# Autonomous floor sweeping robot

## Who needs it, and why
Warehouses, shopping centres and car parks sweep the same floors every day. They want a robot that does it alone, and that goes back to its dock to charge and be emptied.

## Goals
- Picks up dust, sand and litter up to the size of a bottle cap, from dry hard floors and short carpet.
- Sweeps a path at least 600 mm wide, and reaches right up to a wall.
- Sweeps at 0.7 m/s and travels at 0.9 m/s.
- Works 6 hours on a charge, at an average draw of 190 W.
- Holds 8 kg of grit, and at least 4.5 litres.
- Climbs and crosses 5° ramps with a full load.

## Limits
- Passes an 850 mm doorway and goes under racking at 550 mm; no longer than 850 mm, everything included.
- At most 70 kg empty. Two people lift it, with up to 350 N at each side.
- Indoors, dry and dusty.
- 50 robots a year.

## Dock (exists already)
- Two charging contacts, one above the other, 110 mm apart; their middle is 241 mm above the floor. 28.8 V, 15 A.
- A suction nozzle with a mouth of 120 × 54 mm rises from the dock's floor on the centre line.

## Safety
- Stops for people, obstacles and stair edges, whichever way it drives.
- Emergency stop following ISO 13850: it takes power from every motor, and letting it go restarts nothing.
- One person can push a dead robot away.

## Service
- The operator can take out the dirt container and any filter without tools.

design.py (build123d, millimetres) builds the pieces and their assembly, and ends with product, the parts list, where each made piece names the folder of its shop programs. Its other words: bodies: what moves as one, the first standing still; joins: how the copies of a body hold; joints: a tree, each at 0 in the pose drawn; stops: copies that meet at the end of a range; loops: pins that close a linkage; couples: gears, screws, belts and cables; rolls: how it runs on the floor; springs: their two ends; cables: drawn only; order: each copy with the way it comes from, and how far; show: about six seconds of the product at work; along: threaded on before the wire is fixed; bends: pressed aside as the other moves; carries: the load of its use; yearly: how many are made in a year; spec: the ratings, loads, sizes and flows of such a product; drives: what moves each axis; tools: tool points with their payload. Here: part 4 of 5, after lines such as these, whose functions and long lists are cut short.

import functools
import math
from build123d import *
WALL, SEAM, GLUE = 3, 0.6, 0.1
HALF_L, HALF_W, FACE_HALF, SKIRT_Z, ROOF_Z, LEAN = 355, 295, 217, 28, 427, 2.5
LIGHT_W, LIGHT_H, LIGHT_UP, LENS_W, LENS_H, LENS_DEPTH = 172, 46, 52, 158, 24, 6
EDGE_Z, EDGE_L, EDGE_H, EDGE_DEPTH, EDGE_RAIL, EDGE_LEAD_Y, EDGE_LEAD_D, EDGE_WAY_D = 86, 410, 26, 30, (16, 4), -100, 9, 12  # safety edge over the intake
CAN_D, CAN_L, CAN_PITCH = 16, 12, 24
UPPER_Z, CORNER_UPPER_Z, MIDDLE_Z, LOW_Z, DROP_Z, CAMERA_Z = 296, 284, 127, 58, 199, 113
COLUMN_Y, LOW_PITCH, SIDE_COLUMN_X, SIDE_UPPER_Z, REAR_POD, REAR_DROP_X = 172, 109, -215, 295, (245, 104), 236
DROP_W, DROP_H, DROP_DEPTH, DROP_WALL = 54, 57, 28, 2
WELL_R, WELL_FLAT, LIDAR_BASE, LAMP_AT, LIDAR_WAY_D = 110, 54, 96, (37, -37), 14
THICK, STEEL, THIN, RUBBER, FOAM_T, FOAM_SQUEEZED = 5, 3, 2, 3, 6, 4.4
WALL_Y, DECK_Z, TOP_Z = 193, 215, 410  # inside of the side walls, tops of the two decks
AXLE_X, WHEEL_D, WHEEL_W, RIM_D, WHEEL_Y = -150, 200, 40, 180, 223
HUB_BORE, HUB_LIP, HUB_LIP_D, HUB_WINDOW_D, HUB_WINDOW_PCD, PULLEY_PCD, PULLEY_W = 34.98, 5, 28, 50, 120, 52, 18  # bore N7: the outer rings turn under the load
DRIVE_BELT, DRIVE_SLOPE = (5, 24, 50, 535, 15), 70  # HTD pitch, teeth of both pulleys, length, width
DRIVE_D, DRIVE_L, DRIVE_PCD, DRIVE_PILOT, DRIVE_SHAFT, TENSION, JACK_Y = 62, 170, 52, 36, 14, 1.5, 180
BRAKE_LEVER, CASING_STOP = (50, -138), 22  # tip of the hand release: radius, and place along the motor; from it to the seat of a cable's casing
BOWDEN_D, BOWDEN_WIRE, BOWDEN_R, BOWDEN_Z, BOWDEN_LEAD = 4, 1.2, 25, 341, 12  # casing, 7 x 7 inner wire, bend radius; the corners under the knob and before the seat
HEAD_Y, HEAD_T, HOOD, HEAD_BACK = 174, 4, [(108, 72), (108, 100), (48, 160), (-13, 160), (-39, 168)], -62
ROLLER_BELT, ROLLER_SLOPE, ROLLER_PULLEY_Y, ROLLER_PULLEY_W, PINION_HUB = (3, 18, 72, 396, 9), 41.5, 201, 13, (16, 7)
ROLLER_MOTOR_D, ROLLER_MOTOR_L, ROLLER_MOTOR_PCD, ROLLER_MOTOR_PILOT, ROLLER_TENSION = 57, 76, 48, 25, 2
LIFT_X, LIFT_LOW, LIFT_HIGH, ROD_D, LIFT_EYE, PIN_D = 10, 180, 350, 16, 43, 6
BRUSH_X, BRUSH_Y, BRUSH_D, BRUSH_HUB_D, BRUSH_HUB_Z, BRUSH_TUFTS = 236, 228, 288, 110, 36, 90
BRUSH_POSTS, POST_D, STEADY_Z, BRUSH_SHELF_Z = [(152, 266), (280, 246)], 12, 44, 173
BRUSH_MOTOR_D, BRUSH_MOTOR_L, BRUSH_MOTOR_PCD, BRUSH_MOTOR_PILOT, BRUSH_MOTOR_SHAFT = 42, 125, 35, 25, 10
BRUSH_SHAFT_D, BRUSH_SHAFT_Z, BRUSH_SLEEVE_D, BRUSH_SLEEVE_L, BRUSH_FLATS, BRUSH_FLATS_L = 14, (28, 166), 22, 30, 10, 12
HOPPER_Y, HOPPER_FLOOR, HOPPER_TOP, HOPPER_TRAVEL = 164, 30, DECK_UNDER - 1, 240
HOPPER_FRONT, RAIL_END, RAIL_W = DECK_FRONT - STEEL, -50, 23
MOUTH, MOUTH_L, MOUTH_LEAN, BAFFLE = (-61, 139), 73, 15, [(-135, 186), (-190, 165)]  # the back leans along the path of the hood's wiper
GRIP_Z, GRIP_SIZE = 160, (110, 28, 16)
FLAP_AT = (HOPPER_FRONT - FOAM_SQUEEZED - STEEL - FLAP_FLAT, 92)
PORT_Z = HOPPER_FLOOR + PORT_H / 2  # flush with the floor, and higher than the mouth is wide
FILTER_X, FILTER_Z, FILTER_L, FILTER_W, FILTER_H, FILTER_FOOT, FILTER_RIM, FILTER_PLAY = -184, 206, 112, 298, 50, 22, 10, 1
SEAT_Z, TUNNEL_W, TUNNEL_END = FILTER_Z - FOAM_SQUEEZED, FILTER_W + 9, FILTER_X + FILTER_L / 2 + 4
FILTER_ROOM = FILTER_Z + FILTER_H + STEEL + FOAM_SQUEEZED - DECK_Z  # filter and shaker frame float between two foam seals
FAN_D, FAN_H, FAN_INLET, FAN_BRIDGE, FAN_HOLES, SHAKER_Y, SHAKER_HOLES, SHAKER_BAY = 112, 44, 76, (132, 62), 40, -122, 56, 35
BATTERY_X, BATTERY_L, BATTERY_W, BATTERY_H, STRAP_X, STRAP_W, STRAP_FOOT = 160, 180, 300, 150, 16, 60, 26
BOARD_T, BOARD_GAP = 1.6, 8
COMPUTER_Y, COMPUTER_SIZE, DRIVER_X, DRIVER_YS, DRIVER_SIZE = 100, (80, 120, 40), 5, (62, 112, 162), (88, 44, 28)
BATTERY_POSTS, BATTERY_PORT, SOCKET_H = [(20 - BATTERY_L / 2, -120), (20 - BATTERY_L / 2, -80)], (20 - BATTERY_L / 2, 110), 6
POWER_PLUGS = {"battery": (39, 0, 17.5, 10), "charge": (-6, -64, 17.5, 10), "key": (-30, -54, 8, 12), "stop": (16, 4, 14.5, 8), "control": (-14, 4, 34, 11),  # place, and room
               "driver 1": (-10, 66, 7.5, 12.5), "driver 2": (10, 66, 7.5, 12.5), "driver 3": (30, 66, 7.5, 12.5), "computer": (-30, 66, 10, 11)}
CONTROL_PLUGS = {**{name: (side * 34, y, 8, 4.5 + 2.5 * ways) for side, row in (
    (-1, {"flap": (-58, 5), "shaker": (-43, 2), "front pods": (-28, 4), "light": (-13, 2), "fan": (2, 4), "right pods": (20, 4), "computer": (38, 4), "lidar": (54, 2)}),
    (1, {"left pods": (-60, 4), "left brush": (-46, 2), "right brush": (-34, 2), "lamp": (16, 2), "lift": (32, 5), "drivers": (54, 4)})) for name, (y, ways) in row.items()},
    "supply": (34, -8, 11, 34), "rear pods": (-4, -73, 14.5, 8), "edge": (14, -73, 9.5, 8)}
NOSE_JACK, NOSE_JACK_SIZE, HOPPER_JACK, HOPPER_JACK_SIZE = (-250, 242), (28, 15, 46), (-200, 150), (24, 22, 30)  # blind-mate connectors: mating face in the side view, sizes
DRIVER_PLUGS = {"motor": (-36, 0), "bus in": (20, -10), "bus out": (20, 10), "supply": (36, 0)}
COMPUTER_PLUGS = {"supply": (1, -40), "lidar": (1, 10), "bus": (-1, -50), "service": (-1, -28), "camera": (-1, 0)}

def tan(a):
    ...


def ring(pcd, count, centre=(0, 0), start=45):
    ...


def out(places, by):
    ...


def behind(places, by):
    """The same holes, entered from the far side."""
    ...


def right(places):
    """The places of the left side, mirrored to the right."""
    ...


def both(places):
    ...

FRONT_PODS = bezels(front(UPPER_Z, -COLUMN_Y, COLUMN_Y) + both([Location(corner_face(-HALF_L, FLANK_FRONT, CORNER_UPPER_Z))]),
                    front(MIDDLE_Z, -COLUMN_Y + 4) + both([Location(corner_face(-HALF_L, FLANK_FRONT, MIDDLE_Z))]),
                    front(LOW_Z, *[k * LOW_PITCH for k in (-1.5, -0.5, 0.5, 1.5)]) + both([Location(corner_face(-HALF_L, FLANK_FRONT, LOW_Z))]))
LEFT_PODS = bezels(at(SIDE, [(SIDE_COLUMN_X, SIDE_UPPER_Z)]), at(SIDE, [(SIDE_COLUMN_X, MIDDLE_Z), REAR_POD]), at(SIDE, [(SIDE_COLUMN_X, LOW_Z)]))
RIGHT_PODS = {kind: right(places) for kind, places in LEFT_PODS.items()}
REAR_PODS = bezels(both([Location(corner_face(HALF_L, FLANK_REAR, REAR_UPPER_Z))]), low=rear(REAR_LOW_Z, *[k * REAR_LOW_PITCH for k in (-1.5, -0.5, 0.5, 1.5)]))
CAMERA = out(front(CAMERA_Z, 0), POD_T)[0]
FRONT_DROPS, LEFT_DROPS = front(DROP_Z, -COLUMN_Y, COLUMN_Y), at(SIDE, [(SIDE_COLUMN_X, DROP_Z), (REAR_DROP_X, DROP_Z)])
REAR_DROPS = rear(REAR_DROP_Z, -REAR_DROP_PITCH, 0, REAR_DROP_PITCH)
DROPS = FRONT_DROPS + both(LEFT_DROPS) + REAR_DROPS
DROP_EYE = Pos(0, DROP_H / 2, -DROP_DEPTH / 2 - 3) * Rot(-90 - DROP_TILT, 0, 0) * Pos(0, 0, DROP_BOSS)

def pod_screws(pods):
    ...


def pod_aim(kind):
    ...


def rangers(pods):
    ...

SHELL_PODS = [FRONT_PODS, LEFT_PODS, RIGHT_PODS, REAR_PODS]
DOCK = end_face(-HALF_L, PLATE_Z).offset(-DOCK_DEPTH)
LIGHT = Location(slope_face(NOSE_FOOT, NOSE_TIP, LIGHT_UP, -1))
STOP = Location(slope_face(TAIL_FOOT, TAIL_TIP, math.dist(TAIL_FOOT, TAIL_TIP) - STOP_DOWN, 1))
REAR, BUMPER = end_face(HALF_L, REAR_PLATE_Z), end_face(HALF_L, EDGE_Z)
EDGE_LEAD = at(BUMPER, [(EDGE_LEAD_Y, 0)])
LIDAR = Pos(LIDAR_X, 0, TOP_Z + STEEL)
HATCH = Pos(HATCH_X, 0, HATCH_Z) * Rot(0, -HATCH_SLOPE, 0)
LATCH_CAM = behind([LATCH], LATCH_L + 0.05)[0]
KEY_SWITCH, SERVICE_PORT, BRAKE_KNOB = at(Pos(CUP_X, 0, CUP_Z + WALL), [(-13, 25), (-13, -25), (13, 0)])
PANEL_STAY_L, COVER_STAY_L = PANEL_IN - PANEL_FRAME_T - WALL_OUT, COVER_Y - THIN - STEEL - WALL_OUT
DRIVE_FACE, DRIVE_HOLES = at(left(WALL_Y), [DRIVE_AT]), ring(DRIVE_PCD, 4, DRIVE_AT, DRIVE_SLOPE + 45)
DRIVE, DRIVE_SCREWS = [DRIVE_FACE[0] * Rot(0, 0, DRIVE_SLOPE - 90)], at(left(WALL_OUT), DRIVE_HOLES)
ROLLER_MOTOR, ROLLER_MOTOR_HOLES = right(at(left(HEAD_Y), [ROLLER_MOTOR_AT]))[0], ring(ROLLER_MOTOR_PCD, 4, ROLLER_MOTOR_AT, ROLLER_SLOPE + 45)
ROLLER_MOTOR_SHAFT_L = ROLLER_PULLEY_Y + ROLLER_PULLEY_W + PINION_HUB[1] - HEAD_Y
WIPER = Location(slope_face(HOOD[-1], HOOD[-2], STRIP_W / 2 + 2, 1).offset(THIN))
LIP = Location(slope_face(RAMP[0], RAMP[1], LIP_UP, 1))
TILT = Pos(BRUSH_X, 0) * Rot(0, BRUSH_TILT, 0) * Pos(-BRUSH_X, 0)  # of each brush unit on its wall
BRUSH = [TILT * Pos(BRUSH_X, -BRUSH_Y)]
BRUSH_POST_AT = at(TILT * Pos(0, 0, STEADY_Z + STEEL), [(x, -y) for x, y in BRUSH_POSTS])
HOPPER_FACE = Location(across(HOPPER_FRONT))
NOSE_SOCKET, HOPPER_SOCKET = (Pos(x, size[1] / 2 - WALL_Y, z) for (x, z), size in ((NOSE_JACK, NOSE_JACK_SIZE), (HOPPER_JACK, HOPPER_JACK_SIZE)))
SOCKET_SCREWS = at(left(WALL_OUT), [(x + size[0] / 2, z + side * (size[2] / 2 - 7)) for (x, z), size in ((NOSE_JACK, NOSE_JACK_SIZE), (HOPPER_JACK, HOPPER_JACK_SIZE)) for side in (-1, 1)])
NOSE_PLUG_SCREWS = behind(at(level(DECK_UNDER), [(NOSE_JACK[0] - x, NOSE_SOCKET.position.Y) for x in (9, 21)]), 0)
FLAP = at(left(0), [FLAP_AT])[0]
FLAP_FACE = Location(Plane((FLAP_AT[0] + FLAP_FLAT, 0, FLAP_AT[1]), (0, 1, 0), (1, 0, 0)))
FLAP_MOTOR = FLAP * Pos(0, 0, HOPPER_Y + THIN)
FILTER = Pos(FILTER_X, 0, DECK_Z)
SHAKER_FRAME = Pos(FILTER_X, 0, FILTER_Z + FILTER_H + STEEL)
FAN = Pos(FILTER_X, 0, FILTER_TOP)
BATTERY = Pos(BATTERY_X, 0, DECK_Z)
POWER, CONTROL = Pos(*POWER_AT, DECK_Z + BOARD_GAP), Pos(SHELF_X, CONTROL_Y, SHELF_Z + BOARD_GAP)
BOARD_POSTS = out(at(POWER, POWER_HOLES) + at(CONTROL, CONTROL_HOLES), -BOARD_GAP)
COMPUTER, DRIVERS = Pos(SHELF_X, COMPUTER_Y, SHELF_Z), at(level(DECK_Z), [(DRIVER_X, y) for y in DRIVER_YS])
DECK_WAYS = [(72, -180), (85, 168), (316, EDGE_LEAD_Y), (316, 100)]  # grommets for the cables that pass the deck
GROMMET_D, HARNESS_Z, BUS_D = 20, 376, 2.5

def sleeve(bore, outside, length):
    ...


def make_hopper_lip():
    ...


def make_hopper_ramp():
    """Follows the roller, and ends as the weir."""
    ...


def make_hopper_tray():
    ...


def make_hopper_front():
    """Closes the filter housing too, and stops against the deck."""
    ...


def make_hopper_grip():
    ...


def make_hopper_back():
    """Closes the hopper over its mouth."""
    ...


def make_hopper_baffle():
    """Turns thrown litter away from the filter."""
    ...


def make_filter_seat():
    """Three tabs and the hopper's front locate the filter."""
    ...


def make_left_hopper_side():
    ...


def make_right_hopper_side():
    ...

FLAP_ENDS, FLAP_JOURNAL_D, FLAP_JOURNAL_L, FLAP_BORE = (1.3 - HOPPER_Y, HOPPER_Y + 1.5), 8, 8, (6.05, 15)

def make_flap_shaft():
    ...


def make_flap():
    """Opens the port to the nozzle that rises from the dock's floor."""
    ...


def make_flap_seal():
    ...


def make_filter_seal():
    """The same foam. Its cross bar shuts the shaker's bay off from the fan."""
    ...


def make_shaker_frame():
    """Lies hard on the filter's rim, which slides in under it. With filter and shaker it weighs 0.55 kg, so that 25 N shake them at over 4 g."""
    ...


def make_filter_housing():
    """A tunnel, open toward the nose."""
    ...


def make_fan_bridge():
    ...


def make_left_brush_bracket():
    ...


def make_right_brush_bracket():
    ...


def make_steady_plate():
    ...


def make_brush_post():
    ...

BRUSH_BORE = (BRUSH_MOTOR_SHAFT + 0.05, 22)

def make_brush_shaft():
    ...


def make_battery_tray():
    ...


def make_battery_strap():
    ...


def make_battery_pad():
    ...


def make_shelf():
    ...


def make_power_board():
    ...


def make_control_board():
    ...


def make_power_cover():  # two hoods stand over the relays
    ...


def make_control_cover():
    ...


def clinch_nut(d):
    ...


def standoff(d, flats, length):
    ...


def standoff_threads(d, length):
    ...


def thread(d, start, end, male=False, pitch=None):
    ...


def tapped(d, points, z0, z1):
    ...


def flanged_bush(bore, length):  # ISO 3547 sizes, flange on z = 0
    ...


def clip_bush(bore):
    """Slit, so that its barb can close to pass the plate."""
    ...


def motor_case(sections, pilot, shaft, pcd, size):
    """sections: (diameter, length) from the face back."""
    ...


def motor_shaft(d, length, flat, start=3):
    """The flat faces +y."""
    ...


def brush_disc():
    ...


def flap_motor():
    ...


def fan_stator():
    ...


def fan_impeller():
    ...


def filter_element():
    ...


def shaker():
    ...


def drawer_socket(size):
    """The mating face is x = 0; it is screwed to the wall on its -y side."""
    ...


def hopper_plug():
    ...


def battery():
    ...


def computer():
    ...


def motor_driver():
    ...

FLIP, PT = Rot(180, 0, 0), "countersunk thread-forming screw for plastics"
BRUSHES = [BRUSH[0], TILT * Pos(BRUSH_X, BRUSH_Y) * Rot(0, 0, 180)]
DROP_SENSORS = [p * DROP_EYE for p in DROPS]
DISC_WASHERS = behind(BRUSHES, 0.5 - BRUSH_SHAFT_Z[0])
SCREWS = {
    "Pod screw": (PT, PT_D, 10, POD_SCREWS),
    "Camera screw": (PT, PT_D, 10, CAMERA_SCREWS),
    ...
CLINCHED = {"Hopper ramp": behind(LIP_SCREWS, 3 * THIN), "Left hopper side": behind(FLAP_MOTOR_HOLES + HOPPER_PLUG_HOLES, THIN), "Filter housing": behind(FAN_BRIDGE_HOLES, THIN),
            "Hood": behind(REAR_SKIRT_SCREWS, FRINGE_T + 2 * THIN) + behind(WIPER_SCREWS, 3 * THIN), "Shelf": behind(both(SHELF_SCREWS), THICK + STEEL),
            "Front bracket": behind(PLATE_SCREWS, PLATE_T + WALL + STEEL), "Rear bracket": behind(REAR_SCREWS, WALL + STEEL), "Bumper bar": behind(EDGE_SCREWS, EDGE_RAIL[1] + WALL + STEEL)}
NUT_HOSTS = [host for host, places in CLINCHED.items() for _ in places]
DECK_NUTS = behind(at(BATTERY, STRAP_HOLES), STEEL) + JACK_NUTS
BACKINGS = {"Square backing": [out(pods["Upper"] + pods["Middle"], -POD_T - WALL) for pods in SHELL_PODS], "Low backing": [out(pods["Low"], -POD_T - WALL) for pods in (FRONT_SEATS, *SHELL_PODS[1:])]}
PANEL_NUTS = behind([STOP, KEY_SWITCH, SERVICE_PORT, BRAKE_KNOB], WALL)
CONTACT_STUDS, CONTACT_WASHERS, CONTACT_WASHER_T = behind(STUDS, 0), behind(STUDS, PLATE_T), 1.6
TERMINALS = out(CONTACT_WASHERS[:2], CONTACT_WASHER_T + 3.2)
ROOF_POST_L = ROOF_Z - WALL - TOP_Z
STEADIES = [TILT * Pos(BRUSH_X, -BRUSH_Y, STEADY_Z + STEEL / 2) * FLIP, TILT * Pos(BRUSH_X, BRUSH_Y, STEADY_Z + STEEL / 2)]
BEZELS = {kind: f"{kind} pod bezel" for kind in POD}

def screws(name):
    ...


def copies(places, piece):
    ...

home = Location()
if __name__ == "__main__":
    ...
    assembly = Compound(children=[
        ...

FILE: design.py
        home * make_hopper_tray(),  # Hopper tray-1
        home * make_left_hopper_side(),  # Left hopper side-1
        home * make_right_hopper_side(),  # Right hopper side-1
        home * make_hopper_ramp(),  # Hopper ramp-1
        HOPPER_FACE * make_hopper_front(),  # Hopper front-1
        Pos(HOPPER_FRONT, 0, GRIP_Z) * Rot(0, -90, 0) * make_hopper_grip(),  # Hopper grip-1
        Pos(MOUTH[0], 0, MOUTH[1]) * Rot(0, MOUTH_LEAN - 90, 0) * make_hopper_back(),  # Hopper back-1
        home * make_hopper_baffle(),  # Hopper baffle-1
        home * make_hopper_lip(),  # Hopper lip-1
        HOPPER_SOCKET * hopper_plug(),  # Hopper plug-1
        HOPPER_SOCKET * drawer_socket(HOPPER_JACK_SIZE),  # Hopper socket-1
        *copies(sum(CLINCHED.values(), []), clinch_nut(4)),  # Clinch nut
        FLAP * make_flap_shaft(),  # Flap shaft-1
        FLAP_FACE * make_flap(),  # Flap-1
        FLAP_FACE * Pos(0, PORT_Z - FLAP_AT[1], STEEL) * make_flap_seal(),  # Flap seal-1
        FLAP * Pos(0, 0, -HOPPER_Y) * flanged_bush(FLAP_JOURNAL_D, 5.5),  # Flap bush-1
        FLAP_MOTOR * flap_motor(),  # Flap motor-1
        FLAP_MOTOR * FLIP * motor_shaft(6, 14, 2.5, 0.2),  # Flap motor shaft-1
        Pos(FILTER_X, 0, SEAT_Z) * make_filter_seat(),  # Filter seat-1
        Pos(FILTER_X, 0, FILTER_Z) * filter_element(),  # Filter-1
        *copies([FILTER * Pos(0, 0, FILTER_ROOM), Pos(FILTER_X, 0, SEAT_Z) * Rot(0, 180, 0)], make_filter_seal()),  # Filter seal
        SHAKER_FRAME * make_shaker_frame(),  # Shaker frame-1
        FILTER * make_filter_housing(),  # Filter housing-1
        FAN * make_fan_bridge(),  # Fan bridge-1
        FAN * Pos(0, 0, FAN_BRIDGE[1]) * fan_stator(),  # Fan stator-1
        FAN * fan_impeller(),  # Fan impeller-1
        SHAKER_FRAME * Pos(0, SHAKER_Y) * shaker(),  # Shaker-1

        TILT * make_left_brush_bracket(),  # Left brush bracket-1
        TILT * make_right_brush_bracket(),  # Right brush bracket-1
        *copies(STEADIES, make_steady_plate()),  # Steady plate
        *copies(both(BRUSH_POST_AT), make_brush_post()),  # Brush post
        *copies(out(BRUSHES, STEADY_Z + STEEL), clip_bush(BRUSH_SHAFT_D)),  # Steady bush
        *copies(behind(BRUSHES, -BRUSH_SHELF_Z), motor_case([(BRUSH_MOTOR_D, 55), (BRUSH_MOTOR_D - 2, BRUSH_MOTOR_L - 55)], BRUSH_MOTOR_PILOT, BRUSH_MOTOR_SHAFT, BRUSH_MOTOR_PCD, 4)),  # Brush motor
        *copies(behind(BRUSHES, -BRUSH_SHELF_Z), motor_shaft(BRUSH_MOTOR_SHAFT, BRUSH_SHELF_Z - BRUSH_SHAFT_Z[1] + BRUSH_BORE[1] - 2, BRUSH_MOTOR_SHAFT / 2 - 0.5)),  # Brush motor shaft
        *copies(BRUSHES, make_brush_shaft()),  # Brush shaft

        *copies(BRUSHES, brush_disc()),  # Side brush
        *copies(DISC_WASHERS, sleeve(6.4, 18, 1.6)),  # Disc washer

        BATTERY * make_battery_tray(),  # Battery tray-1
        BATTERY * Pos(0, 0, THIN) * battery(),  # Battery-1
        BATTERY * Pos(0, 0, THIN) * make_battery_strap(),  # Battery strap-1
        BATTERY * Pos(STRAP_X, 0, THIN + BATTERY_H + FOAM_SQUEEZED) * make_battery_pad(),  # Battery pad-1
        home * make_shelf(),  # Shelf-1
        *copies(BOARD_POSTS, standoff(3, 5.5, BOARD_GAP)),  # Board post
        POWER * make_power_board(),  # Power board-1
        CONTROL * make_control_board(),  # Control board-1
        POWER * make_power_cover(),  # Power cover-1
        CONTROL * make_control_cover(),  # Control cover-1
        COMPUTER * computer(),  # Computer-1
        *copies(DRIVERS, motor_driver()),  # Motor driver

        *screws("Pod screw"),  # Pod screw
        *screws("Camera screw"),  # Camera screw
        *screws("Hatch screw"),  # Hatch screw
        *screws("Drop screw"),  # Drop screw
        *screws("Light screw"),  # Light screw
        *screws("Keeper screw"),  # Keeper screw
        *screws("Hinge screw"),  # Hinge screw
        *screws("Lid screw"),  # Lid screw
        *screws("Latch screw"),  # Latch screw
        *screws("Plate screw"),  # Plate screw
        *screws("Rear screw"),  # Rear screw
        *screws("Edge screw"),  # Edge screw
        *screws("Panel screw"),  # Panel screw
        *screws("Roof screw"),  # Roof screw
        *screws("Lug screw"),  # Lug screw
        *screws("Handle screw"),  # Handle screw
        *screws("Lidar screw"),  # Lidar screw
        *screws("Blade screw"),  # Blade screw
        *screws("Cap screw"),  # Cap screw
        *screws("Top deck screw"),  # Top deck screw
        *screws("Panel frame screw"),  # Panel frame screw
        *screws("Cover screw"),  # Cover screw
        *screws("Deflector screw"),  # Deflector screw
        *screws("Wheel guard screw"),  # Wheel guard screw
        *screws("Axle screw"),  # Axle screw
        *screws("Axle end screw"),  # Axle end screw
        *screws("Pulley screw"),  # Pulley screw
        *screws("Drive motor screw"),  # Drive motor screw
        *screws("Drive set screw"),  # Drive set screw
        *screws("Caster bolt"),  # Caster bolt
        *screws("Housing screw"),  # Housing screw
        *screws("Roller screw"),  # Roller screw
        *screws("Roller motor screw"),  # Roller motor screw
        *screws("Roller set screw"),  # Roller set screw
        *screws("Pinion set screw"),  # Pinion set screw
        *screws("Guard screw"),  # Guard screw
        *screws("Pivot screw"),  # Pivot screw
        *screws("Skirt screw"),  # Skirt screw
        *screws("Strip screw"),  # Strip screw
        *screws("Lip screw"),  # Lip screw
        *screws("Socket screw"),  # Socket screw
        *screws("Nose plug screw"),  # Nose plug screw
        *screws("Hopper plug screw"),  # Hopper plug screw
        *screws("Flap screw"),  # Flap screw
        *screws("Flap motor screw"),  # Flap motor screw
        *screws("Flap set screw"),  # Flap set screw
        *screws("Post screw"),  # Post screw
        *screws("Brush motor screw"),  # Brush motor screw
        *screws("Brush bracket screw"),  # Brush bracket screw
        *screws("Brush set screw"),  # Brush set screw
        *screws("Disc screw"),  # Disc screw
        *screws("Filter screw"),  # Filter screw
        *screws("Bridge screw"),  # Bridge screw
        *screws("Shaker screw"),  # Shaker screw
        *screws("Fan screw"),  # Fan screw
        *screws("Strap screw"),  # Strap screw
        *screws("Shelf screw"),  # Shelf screw
        *screws("Board screw"),  # Board screw
        *screws("Driver screw"),  # Driver screw
        *screws("Computer screw"),  # Computer screw
    ])


# ================================================================ cables
# Rail       Source                                    Volts  Peak  Feeds
# battery    pack, with its own 40 A fuse              25.6   38 A  power board
# charge     contacts, relay K3, 20 A fuse             28.8   15 A  battery; the contacts are dead until the control board closes K3, and a diode lets no current back to them
# key        5 A fuse, key switch, loop in the nose    25.6   2 A   12 V converter, logic rail; with the nose off nothing runs
# logic      diodes from key rail and charge contacts  25.6   1 A   5 V converter, K3, light bar, lamp; so the dock wakes a flat or switched-off robot, and charges it
# motor      relays K1 and K2 in series                25.6   36 A  three drivers (15 A fuses), control board (10 A fuse), and the coils of K1 and K2 themselves
# 12 V       converter on the power board              12     2 A   computer, and through it the camera and service socket
# lidar      converter on the control board            12     1 A   lidar; it hangs on the motor rail, so that the scan motor stops with the others
# 5 V        converter on the control board            5      1 A   microcontroller, rangers, drop sensors, potentiometer, flap encoder
# Load                                    Driver or input                     Cable
# wheel motors, brakes, encoders          motor drivers 1 and 2, on CAN       one hybrid cable each: 3 x 1.5, 2 x 0.25, 8 x 0.14 mm2; a Bowden cable to each hand release
# roller motor, Hall sensors              motor driver 3, on CAN              hybrid cable, with a loop under the deck
# lift actuator, flap motor               H-bridges U4 and U5, 2 A limit      2 x 0.5 and 3 x 0.14 mm2 each; the flap's passes the hopper's plug
# side brushes                            H-bridges U7 and U8, 2.5 A limit    two cores each; U8 runs in reverse, so both sweep inward; a shunt shows a jam
# shaker, light bar, lamp                 switches Q1 to Q3                   two cores each
# fan                                     motor rail, speed and pulse lines   four cores, on a plug that fits no other socket
# rangers and drop sensors                four RS-485 chains                  four cores, from plug to plug
# safety edge                             analogue input, 8k2 at its end      two cores; a touch or a broken lead stops the wheels
# battery's charge and temperature        CAN                                 four cores
# stop button                             one contact in each relay's coil    four cores; it cuts the motor rail, and the brakes close
# The relays hold themselves from the motor rail. Only the key's start position brings it back, through a precharge resistor, and only if the control board finds neither relay welded.
# Cables end in plugs and ring terminals; most of these, and the cable ties, aren't drawn
def cable(d, *corners, colour="black", on="frame", first=None, last=None, radius=None):
    """Runs straight from corner to corner, and bends round each at the radius, or else at one of 3.1 diameters."""
    points = [Vector(c) for c in corners]
    ways = [(b - a).normalized() for a, b in zip(points, points[1:])]
    stations = [(points[0], ways[0])]
    for corner, before, after in zip(points[1:], ways, ways[1:]):
        lead = (radius or 3.1 * d) * tan(before.get_angle(after) / 2)
        stations += [(p, way) for p, way in ((corner - before * lead, before), (corner + after * lead, after)) if lead > 0.5]
    stations.append((points[-1], ways[-1]))
    stations = [s for k, s in enumerate(stations) if not 0 < k < len(stations) - 1 or min((s[0] - stations[j][0]).length for j in (k - 1, -1)) > 0.5]
    bodies = [first or on, *[on] * (len(stations) - 2), last or on]
    return {"d": d, "finish": f"{colour} rubber", "through": [[body, [round(v, 2) for v in p], [round(v, 4) for v in way]] for body, (p, way) in zip(bodies, stations)]}


def lead(place, point, way, length):
    """A terminal, and the first corner that far out of it."""
    return [(place * Pos(Vector(point) + Vector(way) * k)).position for k in (0, length)]


def riser(place, point, z):
    """A terminal that faces up or down, and the corner at height z."""
    p = (place * Pos(*point)).position
    return [p, Vector(p.X, p.Y, z)]


def power_plug(name, z, aside=0):
    return riser(POWER, (POWER_PLUGS[name][0] + aside, POWER_PLUGS[name][1], BOARD_T), z)


def control_plug(name, z=HARNESS_Z):
    return riser(CONTROL, (*CONTROL_PLUGS[name][:2], BOARD_T), z)


def driver_plug(k, name, z):
    return riser(DRIVERS[k], (*DRIVER_PLUGS[name], DRIVER_SIZE[2] + SOCKET_H), z)


def computer_plug(name, length):
    side, y = COMPUTER_PLUGS[name]
    return lead(COMPUTER, (side * (COMPUTER_SIZE[0] / 2 + SOCKET_H), y, COMPUTER_SIZE[2] / 2), (side, 0, 0), length)


def pod_plug(kind, place, way):
    """The plug of a ranger on its "up" or "down" side, or on the side that faces the given direction."""
    aim = place * pod_aim(kind)
    u, v = {"up": (0, 1), "down": (0, -1)}.get(way) or (math.copysign(1, Plane(aim).x_dir.dot(Vector(way))), 0)
    return lead(aim, (10 * u, 4 * v, -CAN_L - 1), (u, v, 0), 12 if v else 22)


def drop_plug(place, way="up"):
    """The plug on top of a drop sensor, or the one on its side, whose lead runs down past the pocket."""
    if way == "up":
        return lead(place * DROP_EYE, (0, 0, 7), (0, 0, 1), 10)
    u = math.copysign(1, Plane(place).x_dir.dot(Vector(way)))
    terminal, corner = lead(place * DROP_EYE, (11 * u, 0, 3.5), (u, 0, 0), 28)
    return [terminal, corner, corner - Plane(place).y_dir * (DROP_H + 21)]


def nose_pin(x, z):
    """A terminal on top of the nose's plug (x < 0) or of its socket."""
    return riser(NOSE_SOCKET, (x, 0, NOSE_JACK_SIZE[2] / 2), z)


def bowden(motor):
    """The casing runs from the knob to its stop on the brake, and the wire goes on, square to the lever."""
    tip, pull = (motor * Pos(0, *BRAKE_LEVER)).position, Vector(-1, 0, 1 / tan(DRIVE_SLOPE)).normalized()
    seat = tip + pull * CASING_STOP
    return [cable(BOWDEN_D, *riser(BRAKE_KNOB, (0, math.copysign(3, tip.Y), -32), BOWDEN_Z), seat + pull * BOWDEN_LEAD, seat, colour="grey", radius=BOWDEN_R),
            cable(BOWDEN_WIRE, seat, tip + pull * 4, colour="grey")]


def link(a, b, *between, on="frame"):
    return cable(BUS_D, *a, *between, *b[::-1], colour="grey", on=on)


def column(upper, drop, middle, low, way, on="frame"):
    """From an upper ranger down through a drop sensor to a low ranger."""
    rest = [pod_plug("Middle", middle, "up"), pod_plug("Middle", middle, "down")] if middle else []
    plugs = [pod_plug("Upper", upper, "down"), drop_plug(drop), drop_plug(drop, way), *rest, pod_plug("Low", low, "up")]
    return [link(a, b, on=on) for a, b in zip(plugs[::2], plugs[1::2])]


def front_chain():
    (upper, middle, low), hop = FRONT_PODS.values(), functools.partial(link, on="nose")
    links = [hop(nose_pin(-4, 345), pod_plug("Upper", upper[0], "up"), (-315, -COLUMN_Y, 340)),
             *column(upper[0], FRONT_DROPS[0], middle[0], low[0], (0, -1, 0), "nose"), *column(upper[1], FRONT_DROPS[1], None, low[3], (0, 1, 0), "nose"),
             *[hop(pod_plug("Low", a, (0, 1, 0)), pod_plug("Low", b, (0, -1, 0))) for a, b in (low[:2], low[2:4])],
             hop(pod_plug("Upper", upper[0], (0, 1, 0)), pod_plug("Upper", upper[1], (0, -1, 0)), (-305, -120, 326), (-305, 120, 326))]
    for k, side in enumerate((-1, 1)):
        links += [hop(pod_plug("Upper", upper[k], (0, side, 0)), pod_plug("Upper", upper[2 + k], (0, -side, 0))),
                  hop(pod_plug("Upper", upper[2 + k], "down"), pod_plug("Middle", middle[1 + k], "up")), hop(pod_plug("Middle", middle[1 + k], "down"), pod_plug("Low", low[4 + k], "up"))]
    return links


def rear_chain():
    low, way = REAR_PODS["Low"], DECK_WAYS[3]
    return [link(control_plug("rear pods"), drop_plug(REAR_DROPS[0]), (190, -178, HARNESS_Z), (270, -170, 335)),
            *[link(drop_plug(a, (0, 1, 0))[:2], drop_plug(b)) for a, b in zip(REAR_DROPS, REAR_DROPS[1:])],
            link(drop_plug(REAR_DROPS[2], (0, -1, 0))[:2], pod_plug("Low", low[3], "up"), (*way, 250), (*way, 185)),
            *[link(pod_plug("Low", a, (0, 1, 0)), pod_plug("Low", b, (0, -1, 0))) for a, b in zip(low, low[1:])]]


def side_chain(k, start):
    side, (upper, middle, low), drops = (-1, 1)[k], (LEFT_PODS, RIGHT_PODS)[k].values(), DROPS[2 + 2 * k:]
    y = side * (HALF_W - 18)
    return [link(start, pod_plug("Upper", upper[0], "up"), (start[1].X, side * 240, start[1].Z), (SIDE_COLUMN_X, y - side * 8, 345)), *column(upper[0], drops[0], middle[0], low[0], (-1, 0, 0)),
            link(pod_plug("Upper", upper[0], (1, 0, 0)), drop_plug(drops[1]), (REAR_DROP_X, y, UPPER_Z)), link(drop_plug(drops[1], (-1, 0, 0)), pod_plug("Middle", middle[1], "up")),
            link(pod_plug("Middle", middle[1], (1, 0, 0)), pod_plug("Upper", REAR_PODS["Upper"][k], "down"), (305, side * 240, 128))]


(FLAP_WAY, ROLLER_WAY, EDGE_WAY, _), WALL_LANE_Z, JACK_LANE = DECK_WAYS, 303, NOSE_SOCKET.position.Y
DRIVE_LANE_Z = 325  # the wheel motors' cables pass between the brakes' levers and the shelf
CABLES = [
    *[cable(5, *riser(BATTERY, (*post, THIN + BATTERY_H + 8), 395), (50, post[1], 395), (50, post[1], 320), *power_plug("battery", 270, aside)[::-1], colour=colour)
      for post, aside, colour in zip(BATTERY_POSTS, (3.6, -3.6), ("red", "black"))],
    link(riser(BATTERY, (*BATTERY_PORT, THIN + BATTERY_H + 8), 392), driver_plug(2, "bus out", 300), (46, 120, 392)),
    cable(4, *lead(TERMINALS[1], (17, 0, 2.8), (1, 0, 0), 16), (-300, -30, 296), (-300, -140, 296), *nose_pin(-24, 296)[::-1], colour="red", on="nose"),
    cable(4, *lead(TERMINALS[0], (17, 0, 2.8), (1, 0, 0), 16), (-320, -20, 186), (-320, -124, 186), (-320, -124, 284), *nose_pin(-19, 284)[::-1], on="nose"),
    cable(4, *nose_pin(24, WALL_LANE_Z), (power_plug("charge", 0, 3.6)[0].X, JACK_LANE, WALL_LANE_Z), *power_plug("charge", 260, 3.6)[::-1], colour="red"),
    cable(4, *nose_pin(19, WALL_LANE_Z + 6), (-180, -176, WALL_LANE_Z), *power_plug("charge", WALL_LANE_Z, -3.6)[::-1]),
    cable(3.5, *riser(KEY_SWITCH, (0, 0, -32), 348), (-232, 0, 348), (-225, -160, WALL_LANE_Z + 8), (-140, -166, WALL_LANE_Z), *power_plug("key", WALL_LANE_Z, 1.8)[::-1]),
    cable(3, *lead(NOSE_SOCKET, (NOSE_JACK_SIZE[0], 0, 0), (1, 0, 0), 22), (-185, -170, WALL_LANE_Z + 6), *power_plug("key", WALL_LANE_Z + 6, -1.8)[::-1]),
    cable(4, *lead(STOP, (0, 0, -38), (0, 0, -1), 8), (100, 0, 379), *power_plug("stop", 379)[::-1], colour="yellow"),
    cable(3.5, *lead(EDGE_LEAD[0], (0, 0, EDGE_RAIL[1]), (0, 0, -1), 25), (*EDGE_WAY, 110), (*EDGE_WAY, 240), (270, -184, 290), (200, -184, 368), *control_plug("edge", 368 + 8)[::-1], colour="yellow"),
    cable(6, *power_plug("control", HARNESS_Z + 8), *control_plug("supply", HARNESS_Z + 8)[::-1]),
    cable(4, *power_plug("computer", 305), (62, -42, 305), (62, 40, 305), (40, 60, 356), *computer_plug("supply", 20)[::-1]),
    *[cable(5.5, *power_plug(f"driver {k + 1}", z), (lane, -34, z), (lane, DRIVER_YS[k] - 30, 278), *driver_plug(k, "supply", 278)[::-1]) for k, (lane, z) in enumerate(((56, 292), (58, 280), (64, 262)))],
    link(control_plug("drivers"), driver_plug(0, "bus in", 330), (-20, -46, HARNESS_Z + 12), (58, -30, HARNESS_Z + 12), (58, 34, 350)),
    *[link(driver_plug(k, "bus out", 266), driver_plug(k + 1, "bus in", 266)) for k in (0, 1)],
    *[cable(7, *riser(motor, (0, 22, 9 - DRIVE_L), DRIVE_LANE_Z), *driver_plug(k, "motor", DRIVE_LANE_Z)[::-1], colour="orange") for k, motor in enumerate(both(DRIVE_FACE))],
    *[run for motor in both(DRIVE) for run in bowden(motor)],
    cable(6, *driver_plug(2, "motor", 292), (*ROLLER_WAY, 292), (*ROLLER_WAY, 190), (ROLLER_WAY[0], 50, 190), *lead(ROLLER_MOTOR, (0, 0, -ROLLER_MOTOR_L), (0, 0, -1), HEAD_Y - ROLLER_MOTOR_L - 50)[::-1], colour="orange", last="head"),
    cable(4, *riser(Pos(LIFT_X, 0, LIFT_HIGH), (-32, 0, -12), HARNESS_Z + 4), *control_plug("lift", HARNESS_Z + 4)[::-1], first="actuator"),
    cable(4, *riser(FLAP_MOTOR, (-36, 12.2, 15), HOPPER_JACK[1]), (HOPPER_SOCKET * Pos(-HOPPER_JACK_SIZE[0], 1, 0)).position, on="hopper"),
    cable(4, *lead(HOPPER_SOCKET, (HOPPER_JACK_SIZE[0], 0, 0), (1, 0, 0), 26), (-100, FLAP_WAY[1] - 4, 190), (FLAP_WAY[0], FLAP_WAY[1] - 4, 190), (FLAP_WAY[0], FLAP_WAY[1] - 4, 345),
          (-20, -186, HARNESS_Z + 8), *control_plug("flap", HARNESS_Z + 8)[::-1]),
    cable(4, *riser(BRUSH[0], (0, 0, BRUSH_SHELF_Z + BRUSH_MOTOR_L), 325), (BRUSH_X, -178, 325), (-10, -178, 325), (-10, -150, HARNESS_Z), *control_plug("left brush")[::-1]),
    cable(4, *riser(right(BRUSH)[0], (0, 0, BRUSH_SHELF_Z + BRUSH_MOTOR_L), 325), (BRUSH_X, 178, 325), (56, 178, 325), (56, 140, 398), (20, -130, 398), *control_plug("right brush", 398)[::-1]),
    cable(3.5, *riser(FAN, (0, 0, FAN_BRIDGE[1]), 340), (-195, -55, 340), (-160, -98, HARNESS_Z), *control_plug("fan")[::-1]),
    cable(3.5, *lead(SHAKER_FRAME, (SHAKER_HOLES / 2 - 7, SHAKER_Y, 16), (1, 0, 0), 22), (-141, -143, HARNESS_Z), *control_plug("shaker")[::-1]),
    cable(3.5, *lead(LIGHT, (60, 0, -LENS_DEPTH - 10), (0, 0, -1), 20), *nose_pin(-9, 335)[::-1], on="nose"),
    cable(3.5, *nose_pin(9, 345), (-200, -125, HARNESS_Z), *control_plug("light")[::-1]),
    link(nose_pin(4, 355), control_plug("front pods"), (-200, -145, HARNESS_Z)),
    cable(3, *riser(LIDAR, (*LAMP_AT, 1), 394), *control_plug("lamp", 394)[::-1]),
    cable(4, *riser(LIDAR, (0, 2.4, WALL), 390), (-8, 110, 390), *computer_plug("lidar", 29)[::-1]),
    cable(3, *riser(LIDAR, (0, -2.4, WALL), HARNESS_Z), *control_plug("lidar")[::-1]),
    cable(4, *lead(CAMERA, (0, 13, -16), (0, 1, 0), 22), (-327, -115, 160), (-327, -115, 270), (-300, -130, 310), *nose_pin(-14, 310)[::-1], on="nose"),
    cable(4, *nose_pin(14, 340), (-238, -120, 352), (-238, 100, 356), *computer_plug("camera", 40)[::-1]),
    cable(4, *riser(SERVICE_PORT, (0, 0, -32), 340), (-200, 40, 340), (-175, 66, 352), *computer_plug("service", 18)[::-1]),
    link(control_plug("computer"), computer_plug("bus", 16), (-145, -20, HARNESS_Z)),
    *front_chain(), *rear_chain(), *side_chain(0, control_plug("left pods")), *side_chain(1, control_plug("right pods", 394)),
]


# ================================================================ product
def one(*names):
    return [f"{name}-1" for name in names]


def ids(name, *numbers):
    return [f"{name}-{k}" for k in numbers]


def every(name, count=None):
    return ids(name, *range(1, 1 + (count or len(SCREWS[name][3]))))


def half(name, side, count=None):
    """The copies of the left (1) or right (2) side."""
    names = every(name, count)
    return names[:len(names) // 2] if side == 1 else names[len(names) // 2:]


def made(material, finish, *names):
    return {name: {"folder": name.lower().replace(" ", "_"), "material": material, "finish": finish} for name in names}


def unit(name, finish, grams, material="steel", threads=None):
    return {"bought": name, "finish": finish, "material": material, "grams": grams, **({"threads": threads} if threads else {})}


def screw_entry(standard, d, length, places):
    if standard == PT:
        return unit(f"{PT} {d} x {length}", "blackened steel", 0.3, threads=[thread(d, (0, 0, -0.62 * d), (0, 0, -length), True, -1.1)])
    return {"bought": f"{standard} M{d}x{length}", "finish": "blackened steel"}


def set_thread(d, z, bore, rim):
    return [thread(d, (0, rim, z), (0, bore, z))]


def tapped_at(place, screw_places, grip, depth):
    """The M4 threads that these screws find in the unit at that place."""
    return [thread(4, *[xyz(place.inverse() * s * Pos(0, 0, -z)) for z in (grip, grip + depth)]) for s in screw_places]


def xyz(place):
    return [round(v, 3) for v in place.position]


def axis(place):
    return [round(v, 5) + 0 for v in Plane(place).z_dir]


X, Y, Z = [1, 0, 0], [0, 1, 0], [0, 0, 1]
FRONTWARD, LEFTWARD, DOWN = [-1, 0, 0], [0, -1, 0], [0, 0, -1]
OUTWARD, INWARD, SIDES = {1: LEFTWARD, 2: Y}, {1: Y, 2: LEFTWARD}, {1: "Left", 2: "Right"}
SHELLS, BRUSH_UP, BRUSH_DOWN = one("Front shell", "Left panel", "Right panel", "Rear shell"), axis(TILT), axis(TILT * FLIP)


def put(names, way=Z, travel=450):
    return {"put": [names] if isinstance(names, str) else names, "from": way, "travel": travel}


def along(names, places, travel=60, sign=1):
    """Each copy goes in along its own z; those that share a direction share a step."""
    steps = {}
    for name, place in zip(names, places):
        steps.setdefault(tuple(sign * v for v in axis(place)), []).append(name)
    return [put(some, list(way), travel) for way, some in steps.items()]


def fasten(name, side=None):
    places = dict(zip(every(name), SCREWS[name][3]))
    names = half(name, side) if side else every(name)
    return along(names, [places[n] for n in names], SCREWS[name][2] + 10)


def group(name, steps, way, travel=500):
    return [{"group": name, "steps": steps}, put(f"@{name}", way, travel)]


def pod_names(k):
    """Bezels, rangers and screws of the k-th shell."""
    first = sum(len(places) for pods in SHELL_PODS[:k] for places in pods.values())
    names = [f"{BEZELS[kind]}-{sum(len(pods[kind]) for pods in SHELL_PODS[:k]) + i + 1}" for kind, places in SHELL_PODS[k].items() for i in range(len(places))]
    return names, ids("Ultrasonic ranger", *range(first + 1, first + len(names) + 1)), ids("Pod screw", *range(4 * first + 1, 4 * (first + len(names)) + 1))


def backing_names(k):
    """The backings of the k-th shell, with their places."""
    return {f"{name}-{sum(map(len, places[:k])) + i}": place for name, places in BACKINGS.items() for i, place in enumerate(places[k], 1)}


def fit_pods(k):
    (names, sensors, pod_screw_names), backings = pod_names(k), backing_names(k)
    return [*along(backings, backings.values(), 30, -1), *along(names, [p for places in SHELL_PODS[k].values() for p in places]), *along(pod_screw_names, pod_screws(SHELL_PODS[k]), 20),
            *along(sensors, rangers(SHELL_PODS[k]), 30, -1)]


def clinch_nuts(*hosts):
    return [f"Clinch nut-{k}" for k, name in enumerate(NUT_HOSTS, 1) if name in hosts]


def clinch(host):
    return along(clinch_nuts(host), CLINCHED[host], 10)


def fit_drops(*numbers):
    steps = {k: [put(f"Drop pocket-{k}"), put(f"Drop sensor-{k}", axis(DROP_SENSORS[k - 1]), 10), put(ids("Drop screw", 2 * k - 1, 2 * k), axis(DROP_SENSORS[k - 1]), 18)] for k in numbers}
    return [step for k in numbers for step in group(f"drop sensor {k}", steps[k], axis(DROPS[k - 1] * FLIP), 50)]


def bearing(kind, k):
    return [f"{kind} bearing inner ring-{k}", f"{kind} bearing outer ring-{k}"]


def belted(name, pulley, belt_name, way):
    """The endless belt is hung on its flanged pulley, and goes on with it while the motor stands slack in its slots."""
    return group(name, [put(pulley), {"put": [belt_name], "in_place": "wound"}], way, 50)


def fit_drive(s):
    wheel = [put(f"Wheel hub-{s}"), put(f"Tyre-{s}", OUTWARD[s], 60), put(bearing("Wheel", 2 * s), INWARD[s], 60), put([f"Inner spacer-{s}", f"Outer spacer-{s}"], INWARD[s], 60),
             put(bearing("Wheel", 2 * s - 1), INWARD[s], 60), put(f"Wheel pulley-{s}", INWARD[s], 40), *fasten("Pulley screw", s)]
    return [*group(f"jack {s}", [put(f"Jack screw-{s}"), put(f"Jack nut-{s}", DOWN, 15)], Z, 20),
            {"put": [f"Drive motor-{s}", f"Drive motor shaft-{s}"], "path": [[0, (WHEEL_Y - WALL_Y + 2) * INWARD[s][1], 0], [0, 0, 250]]}, *fasten("Drive motor screw", s),
            *belted(f"drive belt {s}", f"Motor pulley-{s}", f"Drive belt-{s}", OUTWARD[s]), *fasten("Drive set screw", s),
            put(f"Stub axle-{s}", OUTWARD[s], 80), *fasten("Axle screw", s), *group(f"wheel {s}", wheel, OUTWARD[s], 100), put(f"Axle washer-{s}", OUTWARD[s], 20), *fasten("Axle end screw", s),
            put(f"{SIDES[s]} wheel guard-1", OUTWARD[s], 100), *fasten("Wheel guard screw", s)]


def fit_brush(s):
    post_screws = half("Post screw", s)
    steps = [put(f"{SIDES[s]} brush bracket-1"), put([f"Brush motor-{s}", f"Brush motor shaft-{s}"], BRUSH_UP, 50), *fasten("Brush motor screw", s), put(f"Brush shaft-{s}", BRUSH_DOWN, 40),
             *fasten("Brush set screw", s), put(half("Brush post", s, 4), BRUSH_DOWN, 150), put(post_screws[:2], BRUSH_UP, 20),
             *group(f"steady {s}", [put(f"Steady plate-{s}"), put(f"Steady bush-{s}", BRUSH_UP, 20)], BRUSH_DOWN, 40), put(post_screws[2:], BRUSH_DOWN, 20)]
    return [*group(f"brush drive {s}", steps, OUTWARD[s], 150), *fasten("Brush bracket screw", s)]


def fit_side(s):
    cover = [put(f"{SIDES[s]} arch cover-1"), put(f"Deflector-{s}", INWARD[s], 30), *fasten("Deflector screw", s)]
    return [put(half("Cover stay", s, 4) + half("Panel stay", s, 8), OUTWARD[s], 100), *group(f"arch cover {s}", cover, OUTWARD[s], 150), *fasten("Cover screw", s),
            put(f"{SIDES[s]} panel frame-1", OUTWARD[s], 40), *fasten("Panel frame screw", s)]


def fit_panel(s):
    steps = [put(f"{SIDES[s]} panel-1"), put(f"Name plate-{s}", OUTWARD[s], 30), *fit_pods(s), *fit_drops(2 * s + 1, 2 * s + 2)]
    return [*group(f"side panel {s}", steps, OUTWARD[s], 120), *fasten("Panel screw", s)]


def pieces_of(steps):
    return [name for step in steps for name in (pieces_of(step["steps"]) if "group" in step else step["put"]) if not name.startswith("@")]


HEAD_STEPS = [
    put("Hood-1"), *clinch("Hood"), put("Head plate-1", LEFTWARD, 30), put("Head plate-2", Y, 30), put(every("Lift lug", 2), Z, 40),
    put("Pivot bush-1", LEFTWARD, 30), put("Pivot bush-2", Y, 30), put("Pivot axle-1", LEFTWARD, 420),
    put("Rear skirt-1", X, 80), put("Long strip-1", X, 80), put("Hood wiper-1", axis(WIPER), 30), put("Long strip-2", axis(WIPER), 30), *fasten("Strip screw"),
    *group("roller", [put("Roller shaft-1"), put("Roller brush-1", Z, 40), put("Roller brush-2", DOWN, 40), *fasten("Roller screw")], DOWN, 160),
    *[step for s in SIDES for step in (put(bearing("Roller", s), OUTWARD[s], 50), put(f"Bearing housing-{s}", OUTWARD[s], 50), *fasten("Housing screw", s),
                                       put(f"Side skirt-{s}", DOWN, 60), put(f"Short strip-{s}", DOWN, 60), *fasten("Skirt screw", s))],
    put(one("Lift actuator", "Lift rod"), Z, 60), put("Head spring-1", Z, 60), put(every("Rod pin", 2), LEFTWARD, 40), put(ids("Pin clip", 1, 3), FRONTWARD, 14)]
HOPPER_STEPS = [
    put("Hopper ramp-1"), *clinch("Hopper ramp"), *group("left hopper side", [put("Left hopper side-1"), *clinch("Left hopper side")], LEFTWARD, 30),
    put(one("Hopper tray", "Hopper back", "Hopper baffle"), Y, 30), put("Hopper front-1", Y, 30), put("Filter seat-1", Z, 40), put("Right hopper side-1", Y, 30), put("Hopper grip-1", FRONTWARD, 30),
    put("Flap bush-1", LEFTWARD, 15), put("Flap shaft-1", LEFTWARD, 380), put(one("Flap motor", "Flap motor shaft"), LEFTWARD, 30), *fasten("Flap motor screw"), *fasten("Flap set screw"),
    *group("flap", [put("Flap-1"), put("Flap seal-1", X, 20)], DOWN, 90), *fasten("Flap screw"), put("Hopper plug-1", LEFTWARD, 30), *fasten("Hopper plug screw"),
    put("Hopper lip-1", axis(LIP), 40), put("Long strip-3", axis(LIP), 40), *fasten("Lip screw"), put("Filter seal-2", Z, 80), put("Filter-1", Z, 80)]
FILTER_STEPS = [
    put("Filter housing-1"), *clinch("Filter housing"), put("Filter seal-1", DOWN, 70),
    *group("shaker", [put("Shaker frame-1"), put("Shaker-1", Z, 40), *fasten("Shaker screw")], DOWN, 90),
    *group("fan", [put("Fan bridge-1"), put(one("Fan stator", "Fan impeller"), DOWN, 80), *fasten("Fan screw")], Z, 40), *fasten("Bridge screw")]
TOP_STEPS = [
    put("Top deck-1"), put(every("Handle", 3) + every("Roof post", 2), Z, 60), *fasten("Handle screw"),
    *group("well", [put("Hatch well-1"), put(one("Key switch", "Service socket", "Brake release"), Z, 80), put(ids("Panel nut", 2, 3, 4), DOWN, 40)], Z, 60),
    put("Lidar plate-1", Z, 60), put("Lidar base-1", Z, 60),
    put(one("Lidar foot", "Lidar head"), Z, 60), *fasten("Lidar screw"), put("Status lamp-1", Z, 90), put(every("Lidar blade", 3), Z, 100), *fasten("Blade screw"),
    put("Lidar cap-1", Z, 30), *fasten("Cap screw")]
DOCK_WAY, STUD_WAY, REAR_WAY = axis(Location(DOCK)), axis(CONTACT_STUDS[0]), axis(Location(REAR))
PLATE_STEPS = [
    put("Front plate-1"), *[step for k in (1, 2) for step in group(f"contact {k}", [put(f"Charging contact-{k}"), put(ids("Contact stud", 3 - k, 5 - k), STUD_WAY, 20)], DOCK_WAY, 20)],
    *[put(names, STUD_WAY, 20) for names in (every("Contact washer", 4), every("Contact nut", 4), every("Ring terminal", 2), every("Terminal washer", 2), ids("Contact nut", 5, 6))]]
RIB_STEPS = [put("Front bracket-1"), *clinch("Front bracket"), put("Nose rib-1", X, 30), put("Nose plug-1", Z, 30), *fasten("Nose plug screw")]
NOSE_STEPS = [
    put("Front shell-1"), *fit_pods(0), *fit_drops(1, 2), put("Camera bezel-1", axis(CAMERA), 40), *fasten("Camera screw"), *along(one("Camera"), [CAMERA], 40, -1),
    *group("light", [put("Light bezel-1"), put("Light bar-1", axis(LIGHT * FLIP), 30), *fasten("Light screw")], axis(LIGHT * FLIP), 30), put("Hatch bar-1", DOWN, 30),
    *group("rib", RIB_STEPS, X, 160), *group("front plate", PLATE_STEPS, DOCK_WAY, 40), *fasten("Plate screw")]
REAR_STEPS = [
    put("Rear shell-1"), *fit_pods(3), *fit_drops(7, 8, 9), put("Stop button-1", axis(STOP), 60), *along(one("Panel nut"), PANEL_NUTS[:1], 45),
    put("Pocket rim-1", FRONTWARD, 70), put(every("Roof lug", 2), DOWN, 30)]
LID_STEPS = [put("Hatch lid-1"), put(one("Fixed hinge leaf", "Lid hinge leaf"), axis(HATCH), 20), *fasten("Lid screw"), put(one("Latch body", "Latch knob"), axis(HATCH), 20), put("Latch nut-1", axis(LATCH_CAM), 20)]
HATCH_STEPS = [
    put("Hatch frame-1"), put("Latch keeper-1", axis(LATCH_CAM), 20), *fasten("Keeper screw"), *group("lid", LID_STEPS, axis(HATCH), 40), *fasten("Hinge screw"),
    put("Latch cam-1", axis(LATCH_CAM), 20), put("Latch washer-1", axis(LATCH_CAM), 20), *fasten("Latch screw")]
ORDER = [
    put("Deck-1"), *along(every("Deck nut", len(DECK_NUTS)), DECK_NUTS, 10), put("Caster bracket-1", DOWN, 100), put(every("Caster gusset", 2), DOWN, 100), put(every("Lift bracket", 2)),
    put("Left wall-1", LEFTWARD, 80), put("Right wall-1", Y, 80), put("Hopper rail-1", Y, 30), put("Hopper rail-2", LEFTWARD, 30),
    *[step for name in ("Rear bracket", "Bumper bar") for step in group(name.lower(), [put(f"{name}-1"), *clinch(name)], X, 40)], put(every("Grommet", len(DECK_WAYS)), Z, 30),
    put("Lead grommet-1", axis(Location(BUMPER) * FLIP), 15),
    put(one("Nose socket", "Hopper socket"), Y, 30), *fasten("Socket screw"),
    put(one("Caster plate", "Caster fork", "Caster wheel"), DOWN, 100), *fasten("Caster bolt"), put(every("Caster nut", 4), Z, 120),
    *fit_drive(1), *fit_drive(2),
    *group("roller head", HEAD_STEPS, DOWN, 400), *fasten("Pivot screw"), put(every("Actuator pin", 2), LEFTWARD, 70), put(ids("Pin clip", 2, 4), FRONTWARD, 14),
    {"put": one("Roller motor", "Roller motor shaft"), "path": [[0, -ROLLER_MOTOR_SHAFT_L - 0.5, 0], [56, 0, 0], [0, 12, 0], [19, 0, 0], [0, 0, -220]]}, *fasten("Roller motor screw"),
    put("Roller pulley-1", Y, 60), *fasten("Roller set screw"), *belted("roller belt", "Roller pinion-1", "Roller belt-1", Y), *fasten("Pinion set screw"),
    put("Belt guard-1", Y, 60), *fasten("Guard screw"),
    *fit_brush(1), *fit_brush(2),
    {"group": "filter housing", "steps": FILTER_STEPS}, {"put": ["@filter housing"], "path": [[0, 0, 8], [-64, 0, 0], [0, 0, 250]]}, *fasten("Filter screw"),
    put(ids("Board post", 1, 2, 3, 4) + every("Motor driver", 3), Z, 40), *fasten("Driver screw"), put("Power board-1", Z, 100), put("Power cover-1", Z, 100), put(ids("Board screw", 1, 2, 3, 4), Z, 30),
    {"put": one("Battery tray"), "path": [[0, 0, 5], [25, 0, 0], [0, 0, 250]]},
    *group("shelf", [put("Shelf-1"), *clinch("Shelf"), put(ids("Board post", 5, 6, 7, 8) + one("Computer"), Z, 60), *fasten("Computer screw"), put("Control board-1", Z, 60),
                     put("Control cover-1", Z, 60), put(ids("Board screw", 5, 6, 7, 8), Z, 30)], Z, 150),
    *fasten("Shelf screw"), *group("top deck", TOP_STEPS, Z, 60), *fasten("Top deck screw"), *fit_side(1), *fit_side(2),
    {"put": one("Battery"), "path": [[0, 0, 23], [300, 0, 0]]},
    {"group": "strap", "steps": [put("Battery strap-1"), put("Battery pad-1", DOWN, 170)]}, {"put": ["@strap"], "path": [[0, 0, 5], [100, 0, 0], [0, 0, 250]]}, *fasten("Strap screw"),

    *group("rear", REAR_STEPS, X, 220), *fasten("Rear screw"), put("Edge rail-1", REAR_WAY, 20), *fasten("Edge screw"), put("Safety edge-1", REAR_WAY, 20),
    put("Top shell-1", Z, 230), *fasten("Roof screw"), *fasten("Lug screw"), *fit_panel(1), *fit_panel(2),
    *group("hopper", HOPPER_STEPS, FRONTWARD, HOPPER_TRAVEL + 30), *group("nose", NOSE_STEPS, FRONTWARD, 220), put("Lock screw-1", Z, 30), *group("hatch", HATCH_STEPS, Z, 60), *fasten("Hatch screw"),
    put(every("Side brush", 2), BRUSH_DOWN, 50), put(every("Disc washer", 2), BRUSH_DOWN, 40), *fasten("Disc screw")]

DRIVE_MOTOR = "brushless planetary gear motor 24 V 100 W 12:1, with spring-applied brake, hand release lever for a Bowden cable, and 500-line encoder"
ROLLER_MOTOR_NAME, BRUSH_MOTOR = "brushless motor 57 mm 24 V 100 W 3000 rpm, with Hall sensors", "planetary gear motor 42 mm 24 V 25 W 49:1"
ACTUATOR, FLAP_MOTOR_NAME = "linear actuator 24 V 200 N, 50 mm stroke, self-locking screw, with potentiometer", "worm gear motor 24 V 3 W 6 rpm, with Hall encoder"
FAN_NAME, LIDAR_NAME, CASTER_NAME = "external-rotor motor with backward-curved fan 112 mm, 24 V 30 W", "2D lidar 12 V 4 W, with scan motor 10 Hz", "swivel castor 100 x 32, polyurethane, plate 80 x 60"
LATCH_NAME, EDGE_NAME = "quarter-turn wing latch 16 mm, with detent", "safety edge switch 410 x 26 x 30, 8k2, on an aluminium rail"
PANEL_THREAD = [thread(22, (0, 0, 0), (0, 0, -32), True, 1)]
BLACK, GLOSS, RED = "#1c1d1f plastic", "#131416 plastic", "#c8201c paint"
PIECES = {
    **made("ABS", GLOSS, "Front shell", "Top shell", "Rear shell", "Left panel", "Right panel", "Name plate"),
    **made("PA12", "#202124 paint", *BEZELS.values(), "Camera bezel", "Drop pocket", "Light bezel", "Hatch frame", "Hatch well", "Lidar base", "Belt guard"),
    **made("PA12", "#131416 paint", "Pocket rim"),
    **made("PA12", "light grey plastic", *BACKINGS, "Hatch bar", "Roof lug", "Power cover", "Control cover"),
    **made("mild steel S235", RED, "Deck", "Left wall", "Right wall", "Hopper rail", "Rear bracket", "Bumper bar", "Caster bracket", "Caster gusset", "Lift bracket"),
    **made("mild steel S235", "black paint", "Head plate", "Hood", "Lift lug", "Left brush bracket", "Right brush bracket", "Steady plate", "Lidar blade"),
    **made("stainless steel 304", "stainless steel", "Short strip", "Long strip", "Latch keeper"), **made("stainless steel 304", "#9a9ca0 stainless steel", "Charging contact"),
    **made("aluminium 5052-H32", "#202124 paint", "Left arch cover", "Right arch cover", "Left wheel guard", "Right wheel guard", "Lidar plate", "Lidar cap", "Hatch lid"),
    **made("aluminium 5052-H32", RED, "Deflector", "Top deck"),
    **made("aluminium 5052-H32", "aluminium", "Left panel frame", "Right panel frame", "Hopper tray", "Left hopper side", "Right hopper side", "Hopper back", "Hopper baffle", "Flap",
           "Hopper ramp", "Hopper front", "Hopper grip", "Filter seat", "Shaker frame", "Front bracket", "Nose rib", "Filter housing", "Fan bridge", "Battery tray", "Battery strap", "Shelf"),
    **made("aluminium 6061-T6", "aluminium", "Handle", "Wheel hub", "Bearing housing", "Outer spacer"), **made("aluminium 6061-T6", "#45474b aluminium", "Brush post"),
    **made("steel C45", "zinc steel", "Stub axle", "Roller shaft"),
    **made("stainless steel 303", "stainless steel", "Inner spacer", "Axle washer", "Pivot axle", "Flap shaft", "Brush shaft"),
    **made("acetal (POM)", BLACK, "Pivot bush", "Front plate"),
    **made("rubber CR", "black rubber", "Side skirt", "Rear skirt", "Hood wiper", "Hopper lip"), **made("foam", "dark grey foam", "Flap seal", "Filter seal", "Battery pad"),
    **made("spring steel", "blackened steel", "Head spring"), **made("FR4", "green plastic", "Power board", "Control board"),
    **{name: screw_entry(*entry) for name, entry in SCREWS.items()},
    "Clinch nut": {"bought": "CLINCH M4"}, "Deck nut": {"bought": "CLINCH M5"}, "Contact stud": unit("weld stud ISO 13918 M4 x 16", "stainless steel", 2, "stainless steel", [thread(4, (0, 0, 1), (0, 0, 16), True)]),
    "Contact nut": {"bought": "ISO4032 M4"}, "Terminal washer": {"bought": "DIN137 M4"}, "Ring terminal": unit("ring terminal DIN 46234 4-6", "zinc steel", 2, "copper"),
    "Contact washer": unit("thick washer DIN 7349 4.3", "stainless steel", 1.3, "stainless steel"), "Latch washer": unit("large washer DIN 9021 3.2", "zinc steel", 0.4),
    "Jack screw": {"bought": "ISO4017 M5x16"}, "Jack nut": {"bought": "ISO4032 M5"},
    "Lock screw": unit("knurled thumb screw DIN 653 M5 x 10", "stainless steel", 11, "stainless steel", [thread(5, (0, 0, 0), (0, 0, -10), True)]),
    "Edge rail": unit(EDGE_NAME, "aluminium", 65, "aluminium"), "Safety edge": unit(EDGE_NAME, "black rubber", 170, "rubber"),
    "Nose plug": unit("blind-mate connector plug, 2 x 25 A and 12 x 3 A, floating", BLACK, 30, "PA6", tapped_at(NOSE_SOCKET, NOSE_PLUG_SCREWS, STEEL, 10)),
    "Nose socket": unit("blind-mate connector socket, 2 x 25 A and 12 x 3 A", BLACK, 30, "PA6", tapped_at(NOSE_SOCKET, SOCKET_SCREWS[:2], THICK, 8)),
    "Hopper plug": unit("blind-mate connector plug, 6 x 3 A, floating", BLACK, 20, "PA6"),
    "Hopper socket": unit("blind-mate connector socket, 6 x 3 A", BLACK, 20, "PA6", tapped_at(HOPPER_SOCKET, SOCKET_SCREWS[2:], THICK, 8)),
    "Brake release": unit("locking pull knob 22 mm for two Bowden cables", "#d8231c plastic", 60, "zinc", PANEL_THREAD),
    "Caster nut": {"bought": "ISO7040 M8"}, "Pin clip": {"bought": "DIN6799 5"},
    "Wheel bearing inner ring": unit("ball bearing 6003-2RS C3", "steel", 14), "Wheel bearing outer ring": unit("ball bearing 6003-2RS C3", "steel", 25),
    "Roller bearing inner ring": unit("ball bearing 6202-2RS", "steel", 16), "Roller bearing outer ring": unit("ball bearing 6202-2RS", "steel", 29),
    "Disc washer": unit("large washer DIN 9021 6.4", "zinc steel", 3), "Grommet": unit("open grommet 20 x 16", "black rubber", 2, "rubber"),
    "Lead grommet": unit("open grommet 9 x 5", "black rubber", 0.5, "rubber"),
    "Rod pin": unit("clevis pin 6 x 26, grooved", "zinc steel", 7), "Actuator pin": unit("clevis pin 6 x 53, grooved", "zinc steel", 13),
    "Panel stay": unit(f"hexagon standoff M4 x {PANEL_STAY_L}, male-female", "zinc steel", 38, threads=standoff_threads(4, PANEL_STAY_L)),
    "Cover stay": unit(f"hexagon standoff M4 x {COVER_STAY_L}, male-female", "blackened steel", 27, threads=standoff_threads(4, COVER_STAY_L)),
    "Roof post": unit(f"hexagon standoff M3 x {ROOF_POST_L}, male-female", "zinc steel", 4, threads=standoff_threads(3, ROOF_POST_L)),
    "Board post": unit(f"hexagon standoff M3 x {BOARD_GAP}, male-female", "brass", 2, "brass", standoff_threads(3, BOARD_GAP)),
    "Panel nut": unit("panel nut M22 x 1", BLACK, 2, "PA6", [thread(22, (0, 0, 0), (0, 0, 4), pitch=1)]),
    "Steady bush": unit("slit polymer clip bush 14 x 16, for 3 mm plate", BLACK, 1, "PA6"), "Flap bush": unit("flanged polymer plain bush 8 x 10 x 5.5", BLACK, 1, "PA6"),
    "Tyre": unit("polyurethane tyre 200 x 40, bore 180", "dark grey rubber", 290, "TPU"),
    "Drive motor": unit(DRIVE_MOTOR, "dark grey paint", 2250, threads=tapped(5, ring(DRIVE_PCD, 4), 0, -10)), "Drive motor shaft": unit(DRIVE_MOTOR, "steel", 50),
    "Motor pulley": unit("timing pulley HTD 5M, 24 teeth, bore 14 with keyway", "aluminium", 42, "aluminium", set_thread(4, PULLEY_W / 2, 9.3, 17)),
    "Wheel pulley": unit("timing pulley HTD 5M, 50 teeth, bored for a hub", "aluminium", 190, "aluminium"),  # a stock pulley, which its supplier turns and drills to order
    "Drive belt": unit("timing belt HTD 535-5M-15", "black rubber", 30, "rubber"), "Roller belt": unit("timing belt HTD 396-3M-9", "black rubber", 9, "rubber"),
    "Roller pulley": unit("timing pulley HTD 3M, 72 teeth, bore 14, without flanges", "aluminium", 115, "aluminium", set_thread(4, ROLLER_PULLEY_W / 2, 7, 32)),
    "Roller pinion": unit("timing pulley HTD 3M, 18 teeth, bore 8, with hub", "steel", 23, threads=set_thread(3, ROLLER_PULLEY_W + PINION_HUB[1] / 2, 4, PINION_HUB[0] / 2)),
    "Caster plate": unit(CASTER_NAME, "zinc steel", 220), "Caster fork": unit(CASTER_NAME, "zinc steel", 380), "Caster wheel": unit(CASTER_NAME, "dark grey rubber", 260, "TPU"),
    "Roller brush": unit("half shell of a roller brush 150 x 320, four rows of nylon bristle", BLACK, 425, "PA6"),
    "Side brush": unit("conical side brush 288, polypropylene bristle", "#1f1f1b plastic", 380, "PP"),
    "Roller motor": unit(ROLLER_MOTOR_NAME, "dark grey paint", 820, threads=tapped(4, ring(ROLLER_MOTOR_PCD, 4), 0, -10)), "Roller motor shaft": unit(ROLLER_MOTOR_NAME, "steel", 20),
